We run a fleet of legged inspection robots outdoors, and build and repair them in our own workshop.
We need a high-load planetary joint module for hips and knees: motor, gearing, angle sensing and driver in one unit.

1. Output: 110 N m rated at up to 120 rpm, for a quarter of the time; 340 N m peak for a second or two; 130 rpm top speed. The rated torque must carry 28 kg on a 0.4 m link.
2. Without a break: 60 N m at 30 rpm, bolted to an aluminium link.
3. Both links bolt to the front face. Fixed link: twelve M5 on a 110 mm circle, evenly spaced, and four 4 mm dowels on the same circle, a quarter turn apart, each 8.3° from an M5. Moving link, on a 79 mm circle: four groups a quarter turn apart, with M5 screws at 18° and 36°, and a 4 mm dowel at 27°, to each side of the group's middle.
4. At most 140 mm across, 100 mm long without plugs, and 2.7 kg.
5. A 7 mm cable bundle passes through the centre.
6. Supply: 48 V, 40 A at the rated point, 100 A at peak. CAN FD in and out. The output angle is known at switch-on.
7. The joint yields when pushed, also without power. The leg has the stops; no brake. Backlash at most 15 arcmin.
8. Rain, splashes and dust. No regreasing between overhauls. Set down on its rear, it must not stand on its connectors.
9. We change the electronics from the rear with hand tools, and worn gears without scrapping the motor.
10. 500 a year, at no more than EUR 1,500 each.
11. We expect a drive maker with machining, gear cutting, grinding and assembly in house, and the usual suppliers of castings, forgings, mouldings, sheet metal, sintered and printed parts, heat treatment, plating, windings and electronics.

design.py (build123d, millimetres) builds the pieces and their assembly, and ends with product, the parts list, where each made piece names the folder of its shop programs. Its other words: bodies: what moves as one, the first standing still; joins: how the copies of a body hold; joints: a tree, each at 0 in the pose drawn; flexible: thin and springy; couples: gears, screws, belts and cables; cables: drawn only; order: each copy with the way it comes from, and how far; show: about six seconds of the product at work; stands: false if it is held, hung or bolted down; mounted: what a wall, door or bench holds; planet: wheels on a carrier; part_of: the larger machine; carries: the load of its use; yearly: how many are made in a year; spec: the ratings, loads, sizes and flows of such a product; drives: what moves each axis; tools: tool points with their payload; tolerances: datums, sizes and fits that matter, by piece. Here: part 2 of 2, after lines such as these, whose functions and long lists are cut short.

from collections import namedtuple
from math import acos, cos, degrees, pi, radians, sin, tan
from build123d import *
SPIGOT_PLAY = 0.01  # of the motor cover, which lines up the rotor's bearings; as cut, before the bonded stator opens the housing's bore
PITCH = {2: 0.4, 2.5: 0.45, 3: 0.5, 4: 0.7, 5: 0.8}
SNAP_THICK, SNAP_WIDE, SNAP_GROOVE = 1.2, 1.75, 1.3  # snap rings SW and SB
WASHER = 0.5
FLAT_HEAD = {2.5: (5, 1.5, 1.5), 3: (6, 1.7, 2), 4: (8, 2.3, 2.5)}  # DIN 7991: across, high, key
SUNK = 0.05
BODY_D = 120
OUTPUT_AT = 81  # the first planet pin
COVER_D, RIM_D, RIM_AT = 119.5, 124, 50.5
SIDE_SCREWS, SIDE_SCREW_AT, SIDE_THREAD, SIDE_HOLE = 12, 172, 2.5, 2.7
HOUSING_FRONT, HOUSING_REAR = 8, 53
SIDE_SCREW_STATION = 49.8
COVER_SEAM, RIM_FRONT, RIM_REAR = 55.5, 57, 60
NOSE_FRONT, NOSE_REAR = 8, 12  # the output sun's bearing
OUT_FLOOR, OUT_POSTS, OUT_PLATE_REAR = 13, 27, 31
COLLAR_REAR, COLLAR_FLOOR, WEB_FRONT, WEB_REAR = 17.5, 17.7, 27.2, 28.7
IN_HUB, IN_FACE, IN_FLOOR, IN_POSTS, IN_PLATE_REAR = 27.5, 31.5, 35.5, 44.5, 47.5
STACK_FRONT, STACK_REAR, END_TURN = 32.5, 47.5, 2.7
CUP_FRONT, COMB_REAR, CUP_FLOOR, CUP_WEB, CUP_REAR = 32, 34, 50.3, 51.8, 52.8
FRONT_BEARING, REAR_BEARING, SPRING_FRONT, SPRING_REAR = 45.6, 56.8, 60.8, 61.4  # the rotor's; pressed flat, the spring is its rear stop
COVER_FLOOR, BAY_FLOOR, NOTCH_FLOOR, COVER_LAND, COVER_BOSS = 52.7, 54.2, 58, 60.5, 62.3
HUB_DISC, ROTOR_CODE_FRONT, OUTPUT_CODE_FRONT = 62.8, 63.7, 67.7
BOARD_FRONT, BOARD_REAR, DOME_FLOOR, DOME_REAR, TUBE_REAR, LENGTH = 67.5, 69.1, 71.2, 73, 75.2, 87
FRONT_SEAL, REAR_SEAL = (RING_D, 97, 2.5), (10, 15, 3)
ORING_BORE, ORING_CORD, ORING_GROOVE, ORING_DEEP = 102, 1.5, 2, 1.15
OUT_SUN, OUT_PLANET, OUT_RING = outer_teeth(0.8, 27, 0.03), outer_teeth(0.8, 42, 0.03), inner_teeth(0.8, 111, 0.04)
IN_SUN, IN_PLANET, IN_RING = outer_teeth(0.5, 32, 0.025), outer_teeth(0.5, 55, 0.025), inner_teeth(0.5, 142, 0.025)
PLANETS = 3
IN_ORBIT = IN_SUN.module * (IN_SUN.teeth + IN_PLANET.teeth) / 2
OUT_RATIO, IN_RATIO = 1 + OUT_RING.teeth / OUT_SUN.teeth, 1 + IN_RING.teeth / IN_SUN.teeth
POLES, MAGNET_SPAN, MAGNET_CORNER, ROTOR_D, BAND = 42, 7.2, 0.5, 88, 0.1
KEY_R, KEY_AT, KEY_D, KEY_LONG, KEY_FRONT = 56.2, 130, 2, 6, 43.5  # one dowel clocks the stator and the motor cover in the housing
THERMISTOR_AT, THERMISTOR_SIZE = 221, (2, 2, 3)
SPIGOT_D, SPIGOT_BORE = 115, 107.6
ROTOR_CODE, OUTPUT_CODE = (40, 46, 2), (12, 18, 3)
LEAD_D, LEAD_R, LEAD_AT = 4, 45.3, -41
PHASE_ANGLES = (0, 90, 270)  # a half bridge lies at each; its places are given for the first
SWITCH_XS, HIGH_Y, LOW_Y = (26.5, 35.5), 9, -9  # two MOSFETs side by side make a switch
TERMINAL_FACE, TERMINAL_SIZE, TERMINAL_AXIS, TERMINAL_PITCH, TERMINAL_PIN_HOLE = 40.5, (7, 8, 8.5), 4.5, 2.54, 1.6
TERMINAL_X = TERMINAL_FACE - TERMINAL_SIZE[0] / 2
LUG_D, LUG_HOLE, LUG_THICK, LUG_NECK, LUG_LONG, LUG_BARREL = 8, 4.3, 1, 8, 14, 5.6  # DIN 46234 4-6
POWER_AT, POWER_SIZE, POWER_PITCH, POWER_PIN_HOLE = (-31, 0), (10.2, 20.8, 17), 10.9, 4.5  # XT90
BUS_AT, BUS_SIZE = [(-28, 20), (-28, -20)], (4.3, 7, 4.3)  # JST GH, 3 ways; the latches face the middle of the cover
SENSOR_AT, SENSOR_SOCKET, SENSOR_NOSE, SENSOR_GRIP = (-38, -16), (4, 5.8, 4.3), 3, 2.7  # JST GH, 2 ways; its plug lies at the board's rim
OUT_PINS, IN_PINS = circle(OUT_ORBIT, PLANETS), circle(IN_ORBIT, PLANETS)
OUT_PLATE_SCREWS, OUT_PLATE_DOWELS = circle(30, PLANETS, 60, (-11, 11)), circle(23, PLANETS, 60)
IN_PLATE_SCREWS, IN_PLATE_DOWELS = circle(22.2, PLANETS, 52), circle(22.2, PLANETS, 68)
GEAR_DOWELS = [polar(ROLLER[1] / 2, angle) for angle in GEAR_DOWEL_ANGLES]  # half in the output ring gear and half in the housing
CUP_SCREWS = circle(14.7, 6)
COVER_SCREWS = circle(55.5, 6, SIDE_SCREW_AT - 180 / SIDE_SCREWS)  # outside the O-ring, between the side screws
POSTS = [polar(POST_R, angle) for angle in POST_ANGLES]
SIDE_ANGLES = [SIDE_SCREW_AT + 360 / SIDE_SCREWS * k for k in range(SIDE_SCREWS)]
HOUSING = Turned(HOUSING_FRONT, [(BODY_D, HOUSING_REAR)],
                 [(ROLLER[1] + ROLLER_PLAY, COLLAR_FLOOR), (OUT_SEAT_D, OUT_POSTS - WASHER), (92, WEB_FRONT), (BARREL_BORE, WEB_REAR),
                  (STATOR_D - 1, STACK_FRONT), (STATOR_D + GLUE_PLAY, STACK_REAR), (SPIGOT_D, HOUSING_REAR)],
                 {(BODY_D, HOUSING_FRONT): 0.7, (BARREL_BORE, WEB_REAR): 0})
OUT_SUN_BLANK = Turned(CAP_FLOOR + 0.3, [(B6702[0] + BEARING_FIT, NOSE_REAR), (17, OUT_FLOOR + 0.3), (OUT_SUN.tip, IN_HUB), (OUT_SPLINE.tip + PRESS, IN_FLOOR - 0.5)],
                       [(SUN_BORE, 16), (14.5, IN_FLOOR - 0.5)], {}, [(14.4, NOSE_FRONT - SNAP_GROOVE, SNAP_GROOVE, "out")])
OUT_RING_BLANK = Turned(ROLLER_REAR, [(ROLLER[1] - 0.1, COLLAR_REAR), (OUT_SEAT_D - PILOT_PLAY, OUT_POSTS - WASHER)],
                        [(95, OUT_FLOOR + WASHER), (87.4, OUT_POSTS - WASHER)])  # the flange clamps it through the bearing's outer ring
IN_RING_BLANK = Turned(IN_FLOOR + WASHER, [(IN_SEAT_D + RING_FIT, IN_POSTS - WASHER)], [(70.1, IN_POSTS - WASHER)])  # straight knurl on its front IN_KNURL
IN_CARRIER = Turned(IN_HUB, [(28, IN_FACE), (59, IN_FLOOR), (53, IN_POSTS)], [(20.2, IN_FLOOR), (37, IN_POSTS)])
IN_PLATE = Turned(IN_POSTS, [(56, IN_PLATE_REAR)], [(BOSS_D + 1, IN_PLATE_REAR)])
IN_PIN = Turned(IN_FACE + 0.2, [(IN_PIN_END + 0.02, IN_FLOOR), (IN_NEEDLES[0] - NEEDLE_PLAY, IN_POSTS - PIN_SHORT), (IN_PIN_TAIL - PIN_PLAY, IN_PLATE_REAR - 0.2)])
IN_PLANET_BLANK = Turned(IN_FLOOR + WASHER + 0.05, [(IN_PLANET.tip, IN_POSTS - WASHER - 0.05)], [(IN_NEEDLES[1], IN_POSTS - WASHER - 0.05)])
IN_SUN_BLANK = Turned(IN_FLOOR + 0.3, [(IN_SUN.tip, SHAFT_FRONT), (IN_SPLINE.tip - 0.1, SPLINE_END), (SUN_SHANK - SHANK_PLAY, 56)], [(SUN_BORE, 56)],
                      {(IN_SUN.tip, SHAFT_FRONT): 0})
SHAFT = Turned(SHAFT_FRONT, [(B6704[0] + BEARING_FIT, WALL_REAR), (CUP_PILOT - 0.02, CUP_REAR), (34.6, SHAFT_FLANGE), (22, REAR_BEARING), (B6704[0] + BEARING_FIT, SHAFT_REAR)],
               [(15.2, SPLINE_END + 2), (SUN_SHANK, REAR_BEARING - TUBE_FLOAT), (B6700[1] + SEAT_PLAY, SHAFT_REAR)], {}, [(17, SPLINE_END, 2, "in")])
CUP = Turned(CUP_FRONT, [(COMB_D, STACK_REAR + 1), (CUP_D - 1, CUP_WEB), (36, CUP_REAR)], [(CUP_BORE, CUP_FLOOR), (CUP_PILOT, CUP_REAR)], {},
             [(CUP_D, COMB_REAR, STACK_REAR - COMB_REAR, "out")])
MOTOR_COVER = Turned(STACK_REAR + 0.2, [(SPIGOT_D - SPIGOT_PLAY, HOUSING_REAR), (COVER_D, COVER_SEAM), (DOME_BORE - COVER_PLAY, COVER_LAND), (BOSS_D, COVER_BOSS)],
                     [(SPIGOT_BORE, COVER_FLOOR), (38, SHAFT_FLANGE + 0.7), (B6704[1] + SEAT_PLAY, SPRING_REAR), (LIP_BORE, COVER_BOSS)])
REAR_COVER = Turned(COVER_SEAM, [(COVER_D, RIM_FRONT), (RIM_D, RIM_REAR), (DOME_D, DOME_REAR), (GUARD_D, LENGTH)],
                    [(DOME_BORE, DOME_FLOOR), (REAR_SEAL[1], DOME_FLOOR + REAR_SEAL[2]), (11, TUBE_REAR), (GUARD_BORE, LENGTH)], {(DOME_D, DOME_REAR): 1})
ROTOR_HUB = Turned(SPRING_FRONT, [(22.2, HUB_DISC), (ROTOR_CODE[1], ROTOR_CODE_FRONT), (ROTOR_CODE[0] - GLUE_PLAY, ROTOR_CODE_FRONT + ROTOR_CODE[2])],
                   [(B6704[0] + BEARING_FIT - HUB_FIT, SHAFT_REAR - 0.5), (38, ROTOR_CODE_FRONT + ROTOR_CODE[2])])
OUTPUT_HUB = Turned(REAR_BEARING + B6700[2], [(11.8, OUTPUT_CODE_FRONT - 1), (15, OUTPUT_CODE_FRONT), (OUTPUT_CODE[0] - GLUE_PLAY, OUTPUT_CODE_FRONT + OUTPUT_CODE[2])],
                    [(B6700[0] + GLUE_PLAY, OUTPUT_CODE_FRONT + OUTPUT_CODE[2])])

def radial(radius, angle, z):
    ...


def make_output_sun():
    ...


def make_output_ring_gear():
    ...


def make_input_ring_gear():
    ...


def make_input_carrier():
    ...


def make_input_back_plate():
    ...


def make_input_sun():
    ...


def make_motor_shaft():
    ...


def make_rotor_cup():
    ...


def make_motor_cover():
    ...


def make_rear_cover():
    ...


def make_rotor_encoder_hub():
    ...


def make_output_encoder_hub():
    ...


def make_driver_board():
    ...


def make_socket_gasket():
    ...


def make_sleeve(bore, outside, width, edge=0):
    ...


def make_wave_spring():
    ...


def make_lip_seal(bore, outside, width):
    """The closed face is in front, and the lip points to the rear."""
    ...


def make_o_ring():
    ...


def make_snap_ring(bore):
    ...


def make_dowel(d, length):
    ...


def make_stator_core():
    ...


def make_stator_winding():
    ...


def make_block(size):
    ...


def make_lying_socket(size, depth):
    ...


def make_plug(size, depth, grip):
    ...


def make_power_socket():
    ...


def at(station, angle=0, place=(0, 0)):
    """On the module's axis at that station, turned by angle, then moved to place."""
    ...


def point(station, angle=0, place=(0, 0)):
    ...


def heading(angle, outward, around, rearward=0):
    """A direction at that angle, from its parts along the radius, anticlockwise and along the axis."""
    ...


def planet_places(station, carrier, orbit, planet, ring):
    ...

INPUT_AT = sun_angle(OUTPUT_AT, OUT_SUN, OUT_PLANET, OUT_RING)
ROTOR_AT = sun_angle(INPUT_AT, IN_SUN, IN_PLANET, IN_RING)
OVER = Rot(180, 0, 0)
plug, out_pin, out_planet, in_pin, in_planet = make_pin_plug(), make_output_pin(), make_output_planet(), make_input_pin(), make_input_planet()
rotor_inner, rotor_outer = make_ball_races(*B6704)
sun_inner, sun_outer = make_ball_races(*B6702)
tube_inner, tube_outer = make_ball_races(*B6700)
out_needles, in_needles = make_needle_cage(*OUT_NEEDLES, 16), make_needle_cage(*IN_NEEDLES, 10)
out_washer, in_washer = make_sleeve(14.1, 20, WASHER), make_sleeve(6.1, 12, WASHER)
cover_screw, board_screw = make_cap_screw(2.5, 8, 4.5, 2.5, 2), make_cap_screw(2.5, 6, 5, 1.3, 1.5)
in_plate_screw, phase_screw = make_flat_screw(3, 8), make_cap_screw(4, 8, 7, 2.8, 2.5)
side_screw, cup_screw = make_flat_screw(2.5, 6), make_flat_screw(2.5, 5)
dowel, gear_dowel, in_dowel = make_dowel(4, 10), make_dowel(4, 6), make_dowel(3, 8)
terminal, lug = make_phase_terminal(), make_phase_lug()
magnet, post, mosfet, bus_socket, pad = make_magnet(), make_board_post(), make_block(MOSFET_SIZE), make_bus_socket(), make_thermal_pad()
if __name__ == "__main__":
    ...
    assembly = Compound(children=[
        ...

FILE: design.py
        *[at(OUT_PLATE_REAR - 0.2, OUTPUT_AT, p) * dowel for p in OUT_PLATE_DOWELS],  # Output plate dowel
        at(OUT_RING_BLANK.front) * make_output_ring_gear(),  # Output ring gear-1
        at(IN_RING_BLANK.front) * make_input_ring_gear(),  # Input ring gear-1
        *[at(COLLAR_FLOOR, 0, p) * gear_dowel for p in GEAR_DOWELS],  # Ring gear dowel
        at(OUT_SUN_BLANK.front, INPUT_AT) * make_output_sun(),  # Output sun-1
        at(NOSE_FRONT) * sun_inner,  # Sun bearing inner ring-1
        at(NOSE_FRONT) * sun_outer,  # Sun bearing outer ring-1
        at(NOSE_FRONT - SNAP_THICK) * make_snap_ring(OUT_SUN_BLANK.grooves[0][0]),  # Sun snap ring-1
        at(IN_CARRIER.front, INPUT_AT) * make_input_carrier(),  # Input carrier-1
        *[at(IN_PIN.front, INPUT_AT, p) * in_pin for p in IN_PINS],  # Input pin
        *[at(s, INPUT_AT, p) * in_washer for s in (IN_FLOOR, IN_POSTS - WASHER) for p in IN_PINS],  # Input thrust washer
        *[at(IN_PLANET_BLANK.front + 0.1, INPUT_AT, p) * in_needles for p in IN_PINS],  # Input needle cage
        *[p * in_planet for p in planet_places(IN_PLANET_BLANK.front, INPUT_AT, IN_ORBIT, IN_PLANET, IN_RING)],  # Input planet
        at(IN_PLATE.front, INPUT_AT) * make_input_back_plate(),  # Input back plate-1
        *[at(IN_PLATE_REAR - SUNK, INPUT_AT, p) * OVER * in_plate_screw for p in IN_PLATE_SCREWS],  # Input plate screw
        *[at(IN_PLATE_REAR - 0.2, INPUT_AT, p) * in_dowel for p in IN_PLATE_DOWELS],  # Input plate dowel
        at(STACK_FRONT) * make_stator_core(),  # Stator-1
        at(STACK_FRONT) * make_stator_winding(),  # Stator winding-1
        at(KEY_FRONT + KEY_LONG, KEY_AT, (KEY_R, 0)) * make_dowel(KEY_D, KEY_LONG),  # Stator dowel-1
        at(STACK_REAR + END_TURN, THERMISTOR_AT, (LEAD_R, 0)) * OVER * make_block(THERMISTOR_SIZE),  # Winding thermistor-1
        at(IN_SUN_BLANK.front, ROTOR_AT) * make_input_sun(),  # Input sun-1
        at(SHAFT.front, ROTOR_AT) * make_motor_shaft(),  # Motor shaft-1
        at(CUP.front, ROTOR_AT) * make_rotor_cup(),  # Rotor cup-1
        *[at(CUP_FLOOR + SUNK, ROTOR_AT, p) * cup_screw for p in CUP_SCREWS],  # Rotor screw
        *[at(STACK_FRONT, ROTOR_AT + 360 / POLES * k) * magnet for k in range(POLES)],  # Rotor magnet
        at(STACK_FRONT) * make_sleeve(ROTOR_D - 2 * BAND, ROTOR_D, STACK_REAR - STACK_FRONT),  # Rotor band-1
        at(MOTOR_COVER.front) * make_motor_cover(),  # Motor cover-1
        *[at(SIDE_SCREW_STATION) * radial(BODY_D / 2 - SUNK, angle, 0) * side_screw for angle in SIDE_ANGLES],  # Side screw
        *[at(s) * rotor_inner for s in (FRONT_BEARING, REAR_BEARING)],  # Rotor bearing inner ring
        *[at(s) * rotor_outer for s in (FRONT_BEARING, REAR_BEARING)],  # Rotor bearing outer ring
        at((SPRING_FRONT + SPRING_REAR) / 2) * make_wave_spring(),  # Wave spring-1
        at(REAR_BEARING) * tube_inner,  # Tube bearing inner ring-1
        at(REAR_BEARING) * tube_outer,  # Tube bearing outer ring-1
        at(ROTOR_HUB.front) * make_rotor_encoder_hub(),  # Rotor encoder hub-1
        at(ROTOR_CODE_FRONT) * make_sleeve(*ROTOR_CODE, 0.2),  # Rotor encoder magnet-1
        at(OUTPUT_HUB.front) * make_output_encoder_hub(),  # Output encoder hub-1
        at(OUTPUT_CODE_FRONT) * make_sleeve(*OUTPUT_CODE, 0.2),  # Output encoder magnet-1
        *[at(COVER_LAND, 0, p) * OVER * post for p in POSTS],  # Board post
        at(BOARD_REAR) * make_driver_board(),  # Driver board-1
        *[at(BOARD_REAR, 0, p) * OVER * board_screw for p in POSTS],  # Board screw
        *[at(BOARD_REAR, angle, (x, y)) * OVER * mosfet for angle in PHASE_ANGLES for y in (HIGH_Y, LOW_Y) for x in SWITCH_XS],  # MOSFET
        at(BOARD_REAR, 0, POWER_AT) * make_power_socket(),  # Power socket-1
        *[at(BOARD_REAR, 0, p) * bus_socket for p in BUS_AT],  # Bus socket
        *[at(BOARD_FRONT, angle, (TERMINAL_X, 0)) * terminal for angle in PHASE_ANGLES],  # Phase terminal
        *[at(BOARD_FRONT) * radial(TERMINAL_FACE, angle, TERMINAL_AXIS) * lug for angle in PHASE_ANGLES],  # Phase lug
        *[at(BOARD_FRONT) * radial(TERMINAL_FACE + LUG_THICK, angle, TERMINAL_AXIS) * phase_screw for angle in PHASE_ANGLES],  # Phase screw
        at(BOARD_FRONT, 0, SENSOR_AT) * Rot(0, 0, -90) * make_lying_socket(SENSOR_SOCKET, SENSOR_NOSE),  # Thermistor socket-1
        at(BOARD_FRONT, 0, SENSOR_AT) * Rot(0, 0, -90) * make_plug(SENSOR_SOCKET, SENSOR_NOSE, SENSOR_GRIP),  # Thermistor plug-1
        *[at(DOME_FLOOR, angle, (sum(SWITCH_XS) / 2, y)) * pad for angle in PHASE_ANGLES for y in (HIGH_Y, LOW_Y)],  # Thermal pad
        at(DOME_FLOOR) * make_socket_gasket(),  # Socket gasket-1
        at(REAR_COVER.front) * make_rear_cover(),  # Rear cover-1
        at(COVER_SEAM + ORING_DEEP / 2) * make_o_ring(),  # Cover O-ring-1
        at(DOME_FLOOR + REAR_SEAL[2]) * OVER * make_lip_seal(*REAR_SEAL),  # Tube seal-1
        *[at(RIM_REAR, 0, p) * OVER * cover_screw for p in COVER_SCREWS],  # Cover screw
    ])


def copies(name, count, first=1):
    return [f"{name}-{k}" for k in range(first, first + count)]


def made(name, material, finish):
    return {name: {"folder": name.lower().replace(" ", "_"), "material": material, "finish": finish}}


def bought_screw(name, d, length, start=0, finish="blackened steel"):
    return {"bought": name, "material": "steel", "finish": finish, "threads": [{"male": True, "d": d, "pitch": PITCH[d], "from": [0, 0, -start], "to": [0, 0, -length]}]}


def flat_screw(d, length, finish="blackened steel"):
    return bought_screw(f"countersunk socket screw DIN 7991 M{d}x{length}, 10.9", d, length, FLAT_HEAD[d][1], finish)


def bearing(name, sold_as, grams):
    return {f"{name} {ring} ring": {"bought": sold_as, "material": "bearing steel 100Cr6", "finish": "steel", "grams": grams * share} for ring, share in (("inner", 0.45), ("outer", 0.55))}


def races(name, k=1):
    return [f"{name} inner ring-{k}", f"{name} outer ring-{k}"]


def hinge(name, on, place):
    return {"name": name, "type": "hinge", "on": on, "moves": name, "at": place, "axis": FRONT}


def put(names, way, travel=40):
    return {"put": [names] if isinstance(names, str) else names, "from": way, "travel": travel}


def group(name, first, *steps):
    return {"group": name, "steps": [{"put": [first]}, *steps]}


def carrier_steps(stage, screws):
    return [put(copies(f"{stage} pin", 3), REAR), put(copies(f"{stage} plate dowel", 3), REAR), put(copies(f"{stage} thrust washer", 3), REAR),
            put(copies(f"{stage} needle cage", 3), REAR), put(copies(f"{stage} planet", 3), REAR), put(copies(f"{stage} thrust washer", 3, 4), REAR),
            put(f"{stage} back plate-1", REAR), put(copies(f"{stage} plate screw", screws), REAR)]


FRONT, REAR = [0, -1, 0], [0, 1, 0]
EACH = range(1, PLANETS + 1)
SWITCHES = 2 * len(PHASE_ANGLES)
# N m: 4.5 and 13.4 at the rotor, 27.8:1, at least 88 and 91% efficient. Rated at 120 rpm (1380 W) for a leg's duty, S3 25% or five minutes from cold;
# about 70 N m at 30 rpm without a break, on an aluminium link. Thermistors in the winding and at the bridge lower the current before 120 C.
RATED, PEAK, TOP_RPM = 110, 340, 130
STATOR = "frameless motor stator 112x89x15, 36 slots, 0.12 N m/A, 48 V 1570 W"
LUG_END = (TERMINAL_FACE + LUG_THICK + 0.1 - LUG_BARREL / 2, -LUG_LONG)
SENSOR_REAR = (SENSOR_AT[0], SENSOR_AT[1] - SENSOR_SOCKET[0] / 2 - SENSOR_GRIP)

product = {
    "name": "High-load planetary joint module",
    "yearly": 500,
    "pieces": {
        **made("Housing", "aluminium 6061-T6", "aluminium"),
        **made("Front flange", "aluminium 6061-T6", "black anodised"),
        **made("Output ring", "alloy steel 42CrMo4", "black zinc"),
        **made("Output carrier", "aluminium 7075-T6", "aluminium"),
        **made("Centre cap", "stainless steel 303", "stainless steel"),
        **made("Centre tube", "stainless steel 304", "stainless steel"),
        **made("Output back plate", "aluminium 7075-T6", "aluminium"),
        **made("Output pin", "bearing steel 100Cr6", "steel"),
        **made("Output planet", "case-hardening steel 16MnCr5", "steel"),
        **made("Output sun", "case-hardening steel 16MnCr5", "steel"),
        **made("Output ring gear", "alloy steel 42CrMo4", "steel"),
        **made("Input ring gear", "alloy steel 42CrMo4", "steel"),
        **made("Input carrier", "alloy steel 42CrMo4", "steel"),
        **made("Input back plate", "aluminium 7075-T6", "aluminium"),
        **made("Input pin", "bearing steel 100Cr6", "steel"),
        **made("Input planet", "case-hardening steel 16MnCr5", "steel"),
        **made("Input sun", "case-hardening steel 16MnCr5", "steel"),
        **made("Motor shaft", "alloy steel 42CrMo4", "steel"),
        **made("Rotor cup", "steel C45", "steel"),
        **made("Motor cover", "aluminium 6061-T6", "black anodised"),
        **made("Rear cover", "aluminium 6061-T6", "black anodised"),
        **made("Rotor encoder hub", "steel C45", "steel"),
        **made("Output encoder hub", "aluminium 6061-T6", "aluminium"),
        **made("Driver board", "FR4", "green"),
        **made("Thermal pad", "silicone", "blue rubber"),  # ceramic-filled, 6 W/m K
        **made("Socket gasket", "foam", "black rubber"),  # closed-cell silicone foam
        "Stator": {"bought": STATOR, "material": "steel", "finish": "dark grey paint", "grams": 235},
        "Stator winding": {"bought": STATOR, "material": "copper", "finish": "copper", "grams": 120},
        "Winding thermistor": {"bought": "NTC thermistor 10k, potted, with twin lead", "material": "epoxy", "finish": "black plastic", "grams": 0.1},
        "Rotor magnet": {"bought": "arc magnet NdFeB N48SH 15x5.4x2.35", "material": "NdFeB", "finish": "nickel", "grams": 1.4},
        "Rotor band": {"bought": "magnet retaining sleeve 88x87.8x15, glass fibre", "material": "epoxy", "finish": "tan plastic", "grams": 0.8},
        "Rotor encoder magnet": {"bought": "ring magnet 46x40x2, NdFeB N38SH, 42 poles on its face", "material": "NdFeB", "finish": "nickel", "grams": 6.1},
        "Output encoder magnet": {"bought": "ring magnet 18x12x3, NdFeB N38SH, diametral", "material": "NdFeB", "finish": "nickel", "grams": 3.2},
        # The gear room breathes through these and the hollow pins.
        "Pin plug": {"bought": "sintered bronze breather disc 15x2, oil-repellent", "material": "sintered bronze", "finish": "bronze", "grams": 2},
        # The section of RA8008 and RA9008; either of those would cut into the threads of one of the links.
        **bearing("Output bearing", "slim crossed roller bearing 86x102x8, clearance C0 (0 to 0.02), made to order", 115),
        **bearing("Rotor bearing", "sealed ball bearing 6704-2RS 20x27x4", 5.7),
        **bearing("Sun bearing", "ball bearing 6702-ZZ 15x21x4", 3.5),
        **bearing("Tube bearing", "sealed ball bearing 6700-2RS 10x15x4", 1.9),
        "Wave spring": {"bought": "bearing preload wave washer 23.5x26.8x0.3, free height 1.6", "material": "spring steel", "finish": "steel", "flexible": True},
        "Output needle cage": {"bought": "needle roller cage K14x18x13", "material": "bearing steel 100Cr6", "finish": "steel", "grams": 6.5},
        "Input needle cage": {"bought": "needle roller cage K6x9x8", "material": "bearing steel 100Cr6", "finish": "steel", "grams": 0.8},
        "Output thrust washer": {"bought": "hardened shim washer DIN 988 14x20x0.5", "material": "spring steel", "finish": "steel"},
        "Input thrust washer": {"bought": "hardened shim washer DIN 988 6x12x0.5", "material": "spring steel", "finish": "steel"},
        "Sun snap ring": {"bought": "snap ring SW 15 (circlip)", "material": "spring steel", "finish": "blackened steel", "flexible": True},
        "Output seal": {"bought": "slim rotary shaft seal 91x97x2.5, made to order", "material": "rubber NBR", "finish": "black rubber", "grams": 4},
        "Tube seal": {"bought": "rotary shaft seal 10x15x3", "material": "rubber NBR", "finish": "black rubber", "grams": 0.5},
        "Cover O-ring": {"bought": f"ORING {ORING_BORE}x{ORING_CORD}"},
        "Flange screw": bought_screw("extra low head socket screw M3x12, stainless", 3, 12, finish="stainless steel"),
        "Board screw": bought_screw("extra low head socket screw M2.5x6, stainless", 2.5, 6, finish="stainless steel"),
        "Output ring screw": flat_screw(4, 8, "zinc steel"),
        "Side screw": flat_screw(2.5, 6, "zinc steel"),
        "Output plate screw": {"bought": "ISO10642 M4x12", "finish": "blackened steel"},
        "Input plate screw": flat_screw(3, 8),
        "Phase screw": bought_screw("low head socket screw DIN 7984 M4x8, with locking teeth", 4, 8, finish="zinc steel"),
        "Rotor screw": flat_screw(2.5, 5),
        "Cap screw": {"bought": "ISO4762 M2x6", "finish": "blackened steel"},
        "Cover screw": {"bought": "ISO4762 M2.5x8", "finish": "blackened steel"},
        "Flange dowel": {"bought": "ISO2338 4x10"},
        "Output plate dowel": {"bought": "ISO2338 4x10"},
        "Ring gear dowel": {"bought": "ISO2338 4x6"},
        "Stator dowel": {"bought": f"ISO2338 {KEY_D}x{KEY_LONG}"},
        "Input plate dowel": {"bought": "ISO2338 3x8"},
        "Board post": {"bought": "hex standoff M2.5x7, male and female", "material": "brass", "finish": "brass",
                       "threads": [{"male": True, "d": 2.5, "pitch": PITCH[2.5], "from": [0, 0, 0], "to": [0, 0, -5]},
                                   {"male": False, "d": 2.5, "pitch": PITCH[2.5], "from": [0, 0, 7], "to": [0, 0, 2]}]},
        "MOSFET": {"bought": "MOSFET FDMT800100DC, 100 V 162 A, cooled through its top", "material": "epoxy", "finish": "black plastic", "grams": 0.25},
        "Power socket": {"bought": "power connector XT90-M, 45 A, 90 A peak", "material": "PA6", "finish": "yellow plastic", "grams": 7},
        "Bus socket": {"bought": "connector JST BM03B-GHS", "material": "PA6", "finish": "white plastic", "grams": 0.2},
        "Phase terminal": {"bought": "right-angle board terminal M4, nine pins, 160 A", "material": "brass", "finish": "nickel", "grams": 3.5,
                           "threads": [{"male": False, "d": 4, "pitch": PITCH[4], "from": [TERMINAL_SIZE[0] / 2, 0, TERMINAL_AXIS], "to": [-TERMINAL_SIZE[0] / 2, 0, TERMINAL_AXIS]}]},
        "Phase lug": {"bought": "ring lug DIN 46234 4-6, crimped on the stator's lead", "material": "copper", "finish": "nickel", "grams": 1.3},
        "Thermistor socket": {"bought": "connector JST SM02B-GHS", "material": "PA6", "finish": "white plastic", "grams": 0.2},
        "Thermistor plug": {"bought": "plug JST GHR-02V", "material": "PA6", "finish": "white plastic", "grams": 0.1},
    },

    "bodies": {
        "housing": ["Housing-1"],
        "output": ["Output carrier-1", "Output ring-1", "Output bearing inner ring-1", "Output back plate-1", "Centre cap-1", "Centre tube-1",
                   "Sun bearing outer ring-1", "Tube bearing inner ring-1", "Output encoder hub-1", "Output encoder magnet-1",
                   *copies("Output ring screw", 8), *copies("Pin plug", 3), *copies("Cap screw", 4), *copies("Output pin", 3),
                   *copies("Output thrust washer", 6), *copies("Output plate screw", 6), *copies("Output plate dowel", 3)],
        "input carrier": ["Input carrier-1", "Output sun-1", "Sun bearing inner ring-1", "Sun snap ring-1", "Input back plate-1", *copies("Input pin", 3),
                          *copies("Input thrust washer", 6), *copies("Input plate screw", 3), *copies("Input plate dowel", 3)],
        "rotor": ["Motor shaft-1", "Input sun-1", "Rotor cup-1", "Rotor band-1", "Tube bearing outer ring-1", "Rotor encoder hub-1", "Rotor encoder magnet-1",
                  *copies("Rotor screw", 6), *copies("Rotor magnet", POLES), *copies("Rotor bearing inner ring", 2)],
        **{f"{stage.lower()} planet {k}": [f"{stage} planet-{k}", f"{stage} needle cage-{k}"] for stage in ("Output", "Input") for k in EACH},
    },
    # Every screw and post but the phase screws goes in with thread locker; flange, cap and motor cover lie on a film of anaerobic sealant
    "joins": [
        ["Stator-1", "Housing-1", "glue"],  # epoxy, cured at 80 C, the housing's working heat; a hotter cure would swell the motor cover's seat
        ["Winding thermistor-1", "Stator winding-1", "glue"],
        ["Stator dowel-1", "Housing-1", "glue"],
        ["Input ring gear-1", "Housing-1", "press"],  # knurled; a puller reaches behind its teeth from the front
        *[[pin, "Housing-1", "glue"] for pin in copies("Ring gear dowel", len(GEAR_DOWELS))],  # releasable retaining compound takes up their play
        ["Output seal-1", "Front flange-1", "press"],
        ["Tube seal-1", "Rear cover-1", "press"],
        ["Centre tube-1", "Centre cap-1", "press"],
        ["Output sun-1", "Input carrier-1", "press"],
        ["Input sun-1", "Motor shaft-1", "glue"],  # the spline drives; retaining compound, as a press fit would swell the bearing journal
        ["Sun bearing inner ring-1", "Output sun-1", "press"],
        *[[ring, "Motor shaft-1", "press"] for ring in copies("Rotor bearing inner ring", 2)],
        ["Sun snap ring-1", "Output sun-1", "snap"],
        *[[f"{stage} {piece}-{k}", f"{stage} carrier-1", "press"] for stage in ("Output", "Input") for piece in ("pin", "plate dowel") for k in EACH],
        *[[pin, "Housing-1", "press"] for pin in copies("Flange dowel", 4)],
        *[[name, "Output carrier-1", "glue"] for name in copies("Pin plug", 3)],
        *[[name, "Rotor cup-1", "glue"] for name in copies("Rotor magnet", POLES)],
        ["Rotor band-1", "Rotor magnet-1", "glue"],  # bonded to all of them
        ["Rotor encoder hub-1", "Motor shaft-1", "press"],  # steel on steel, up to the bearing, with the sun's end on an anvil
        ["Rotor encoder magnet-1", "Rotor encoder hub-1", "glue"],
        ["Output encoder hub-1", "Centre tube-1", "glue"],  # releasable retaining compound
        ["Output encoder magnet-1", "Output encoder hub-1", "glue"],
        *[[name, "Rear cover-1", "glue"] for name in [*copies("Thermal pad", SWITCHES), "Socket gasket-1"]],  # self-adhesive on that face
        *[[name, "Driver board-1", "solder"] for name in [*copies("MOSFET", 2 * SWITCHES), *copies("Bus socket", 2), "Power socket-1", *copies("Phase terminal", 3), "Thermistor socket-1"]],
        ["Thermistor plug-1", "Thermistor socket-1", "press"],  # plugged by hand and held by its latch
    ],
    "joints": [
        hinge("output", "housing", point(HOUSING_FRONT)),
        hinge("input carrier", "housing", point(NOSE_FRONT)),
        hinge("rotor", "housing", point(FRONT_BEARING)),
        *[hinge(f"output planet {k}", "output", point((OUT_FLOOR + OUT_POSTS) / 2, OUTPUT_AT, p)) for k, p in zip(EACH, OUT_PINS)],
        *[hinge(f"input planet {k}", "input carrier", point((IN_FLOOR + IN_POSTS) / 2, INPUT_AT, p)) for k, p in zip(EACH, IN_PINS)],
    ],
    "couples": [
        *[{"follows": f"output planet {k}", "drive": "output", "ratio": -OUT_RING.teeth / OUT_PLANET.teeth, "planet": True,
           "between": [f"Output planet-{k}", "Output ring gear-1"]} for k in EACH],
        {"follows": "input carrier", "drive": "output", "ratio": OUT_RATIO, "planet": True, "between": ["Output sun-1", "Output planet-1"]},
        *[{"follows": f"input planet {k}", "drive": "input carrier", "ratio": -IN_RING.teeth / IN_PLANET.teeth, "planet": True,
           "between": [f"Input planet-{k}", "Input ring gear-1"]} for k in EACH],
        {"follows": "rotor", "drive": "input carrier", "ratio": IN_RATIO, "planet": True, "between": ["Input sun-1", "Input planet-1"]},
    ],
    "drives": [{"joint": "output", "by": ["Stator-1", "Rotor cup-1"], "rated": RATED, "peak": PEAK, "speed": TOP_RPM * 6, "brake": False}],
    "tools": [{"on": "Output ring-1", "at": point(0), "payload_kg": 28}],  # on a link of 0.4 m it takes the rated torque; the peak is left to speed it up
    # Rails: 48 V from a fused branch of the robot through the XT90 socket, 36 A rated and held to 90 A peak; from it 12 V, 1 A for the gate drivers, and 3.3 V, 0.2 A for the logic.
    # Motor: bridge of twelve MOSFETs, three screw terminals, three leads of 6 mm2 (38 A rms rated, up to 140 for two seconds, as the teeth saturate); it induces 37 V at 130 rpm.
    # Winding thermistor: twin lead and GH plug to an analogue input. Both encoders: chips on the board, beside their magnet rings;
    # the rotor's ring has the motor's poles and gives the electrical angle, the output's has two and gives the joint's angle.
    # Bus: CAN FD in and out on two GH sockets. There is no brake or fan, and the robot's stop button cuts the 48 V ahead of the socket.
    # Over 57 V a comparator has the bridge short the winding, so that a joint which is driven back heats its copper and not the link.
    "cables": [
        *[{"d": LEAD_D, "finish": f"{colour} rubber", "through": [["housing", point(STACK_REAR + END_TURN, angle + LEAD_AT, (LEAD_R, 0)), heading(angle + LEAD_AT, -0.15, 0.35, 0.9)],
                                                                  ["housing", point(BOARD_FRONT - TERMINAL_AXIS, angle, LUG_END), heading(angle, 0, 1)]]}
          for colour, angle in zip(("red", "yellow", "blue"), PHASE_ANGLES)],
        {"d": 1.2, "finish": "white rubber", "through": [["housing", point(STACK_REAR + END_TURN + THERMISTOR_SIZE[2], THERMISTOR_AT, (LEAD_R, 0)), REAR],
                                                         ["housing", point(BOARD_FRONT - SENSOR_SOCKET[2] / 2, 0, SENSOR_REAR), [0, 0, 1]]]},
    ],
    "order": [
        {"put": ["Housing-1"]},
        put(["Stator-1", "Stator winding-1"], REAR), put("Stator dowel-1", REAR), put("Winding thermistor-1", REAR),
        put(copies("Flange dowel", 4), FRONT), put("Input ring gear-1", FRONT, 50),
        group("rotor", "Motor shaft-1", put("Input sun-1", FRONT), put("Rotor cup-1", FRONT), put(copies("Rotor screw", 6), FRONT),
              put(copies("Rotor magnet", POLES), FRONT), put("Rotor band-1", FRONT), put(races("Rotor bearing", 1), FRONT), put(races("Rotor bearing", 2), REAR)),
        put("@rotor", REAR),
        group("end bell", "Motor cover-1", put("Wave spring-1", FRONT)),
        put("@end bell", REAR),
        *[put(name, heading(angle, 1, 0), 15) for name, angle in zip(copies("Side screw", SIDE_SCREWS), SIDE_ANGLES)],
        put("Rotor encoder hub-1", REAR), put("Rotor encoder magnet-1", REAR),
        put("Output ring gear-1", FRONT), put(copies("Ring gear dowel", len(GEAR_DOWELS)), FRONT),
        group("input stage", "Input carrier-1", put("Output sun-1", FRONT), *carrier_steps("Input", 3)),
        group("gear train", "Output carrier-1", *carrier_steps("Output", 6), put(copies("Pin plug", 3), FRONT),
              put(races("Output bearing"), FRONT), put("Output ring-1", FRONT), put(copies("Output ring screw", 8), FRONT),
              put("@input stage", REAR), put(races("Sun bearing"), FRONT), put("Sun snap ring-1", FRONT)),
        # Teeth, needles and rollers are packed for life with 12 g of synthetic EP gear grease, NLGI 1, as the gear train goes in.
        put("@gear train", FRONT, 60),
        group("flange", "Front flange-1", put("Output seal-1", REAR)),
        put("@flange", FRONT), put(copies("Flange screw", 12), FRONT),
        group("tube", "Centre cap-1", put("Centre tube-1", REAR)),
        put("@tube", FRONT, 85), put(copies("Cap screw", 4), FRONT), put(races("Tube bearing"), REAR),
        put("Output encoder hub-1", REAR), put("Output encoder magnet-1", REAR), put(copies("Board post", 4), REAR),
        group("driver", "Driver board-1", put([*copies("MOSFET", 2 * SWITCHES), *copies("Bus socket", 2), "Power socket-1"], REAR),
              put([*copies("Phase terminal", 3), "Thermistor socket-1"], FRONT)),
        put("@driver", REAR), put(copies("Board screw", 4), REAR), put("Thermistor plug-1", [0, 0, -1], 45),
        *[put(f"Phase {piece}-{k}", heading(angle, 1, 0), 30) for k, angle in enumerate(PHASE_ANGLES, 1) for piece in ("lug", "screw")],
        group("cover", "Rear cover-1", put(["Tube seal-1", *copies("Thermal pad", SWITCHES), "Socket gasket-1", "Cover O-ring-1"], FRONT)),
        put("@cover", REAR), put(copies("Cover screw", 6), REAR),
    ],
    "show": [{"move": {"output": 60}, "seconds": 1}, {"move": {"output": -60}, "seconds": 1.5}, {"move": {"output": 360}, "seconds": 3.5}],
    "stands": False,
    "mounted": ["Housing-1", "Front flange-1"],
    "part_of": "legged robot",
    "carries": [{"on": ["Output ring-1"], "newtons": 850}],  # the peak torque on a link of 0.4 m
    "tolerances": {
        "Housing": {"features": [{"at": [SPIGOT_D / 2, 0, HOUSING.front - SIDE_SCREW_STATION], "size": "JS7"}]},
        "Motor cover": {"features": [{"at": [(SPIGOT_D - SPIGOT_PLAY) / 2, 0, MOTOR_COVER.front - SIDE_SCREW_STATION], "size": "js6"}]},
    },
    "spec": {
        "grams": 2400,
        "size": [BODY_D, None, (BODY_D + RIM_D) / 2], "volts": 48, "watts": 1730,  # drawn at the rated point
        "mates": [["Housing-1", "PCD 110"], ["Output carrier-1", "PCD 79"]],
        "loads": [{"joint": "output", "newton_metres": PEAK}],
    },
}
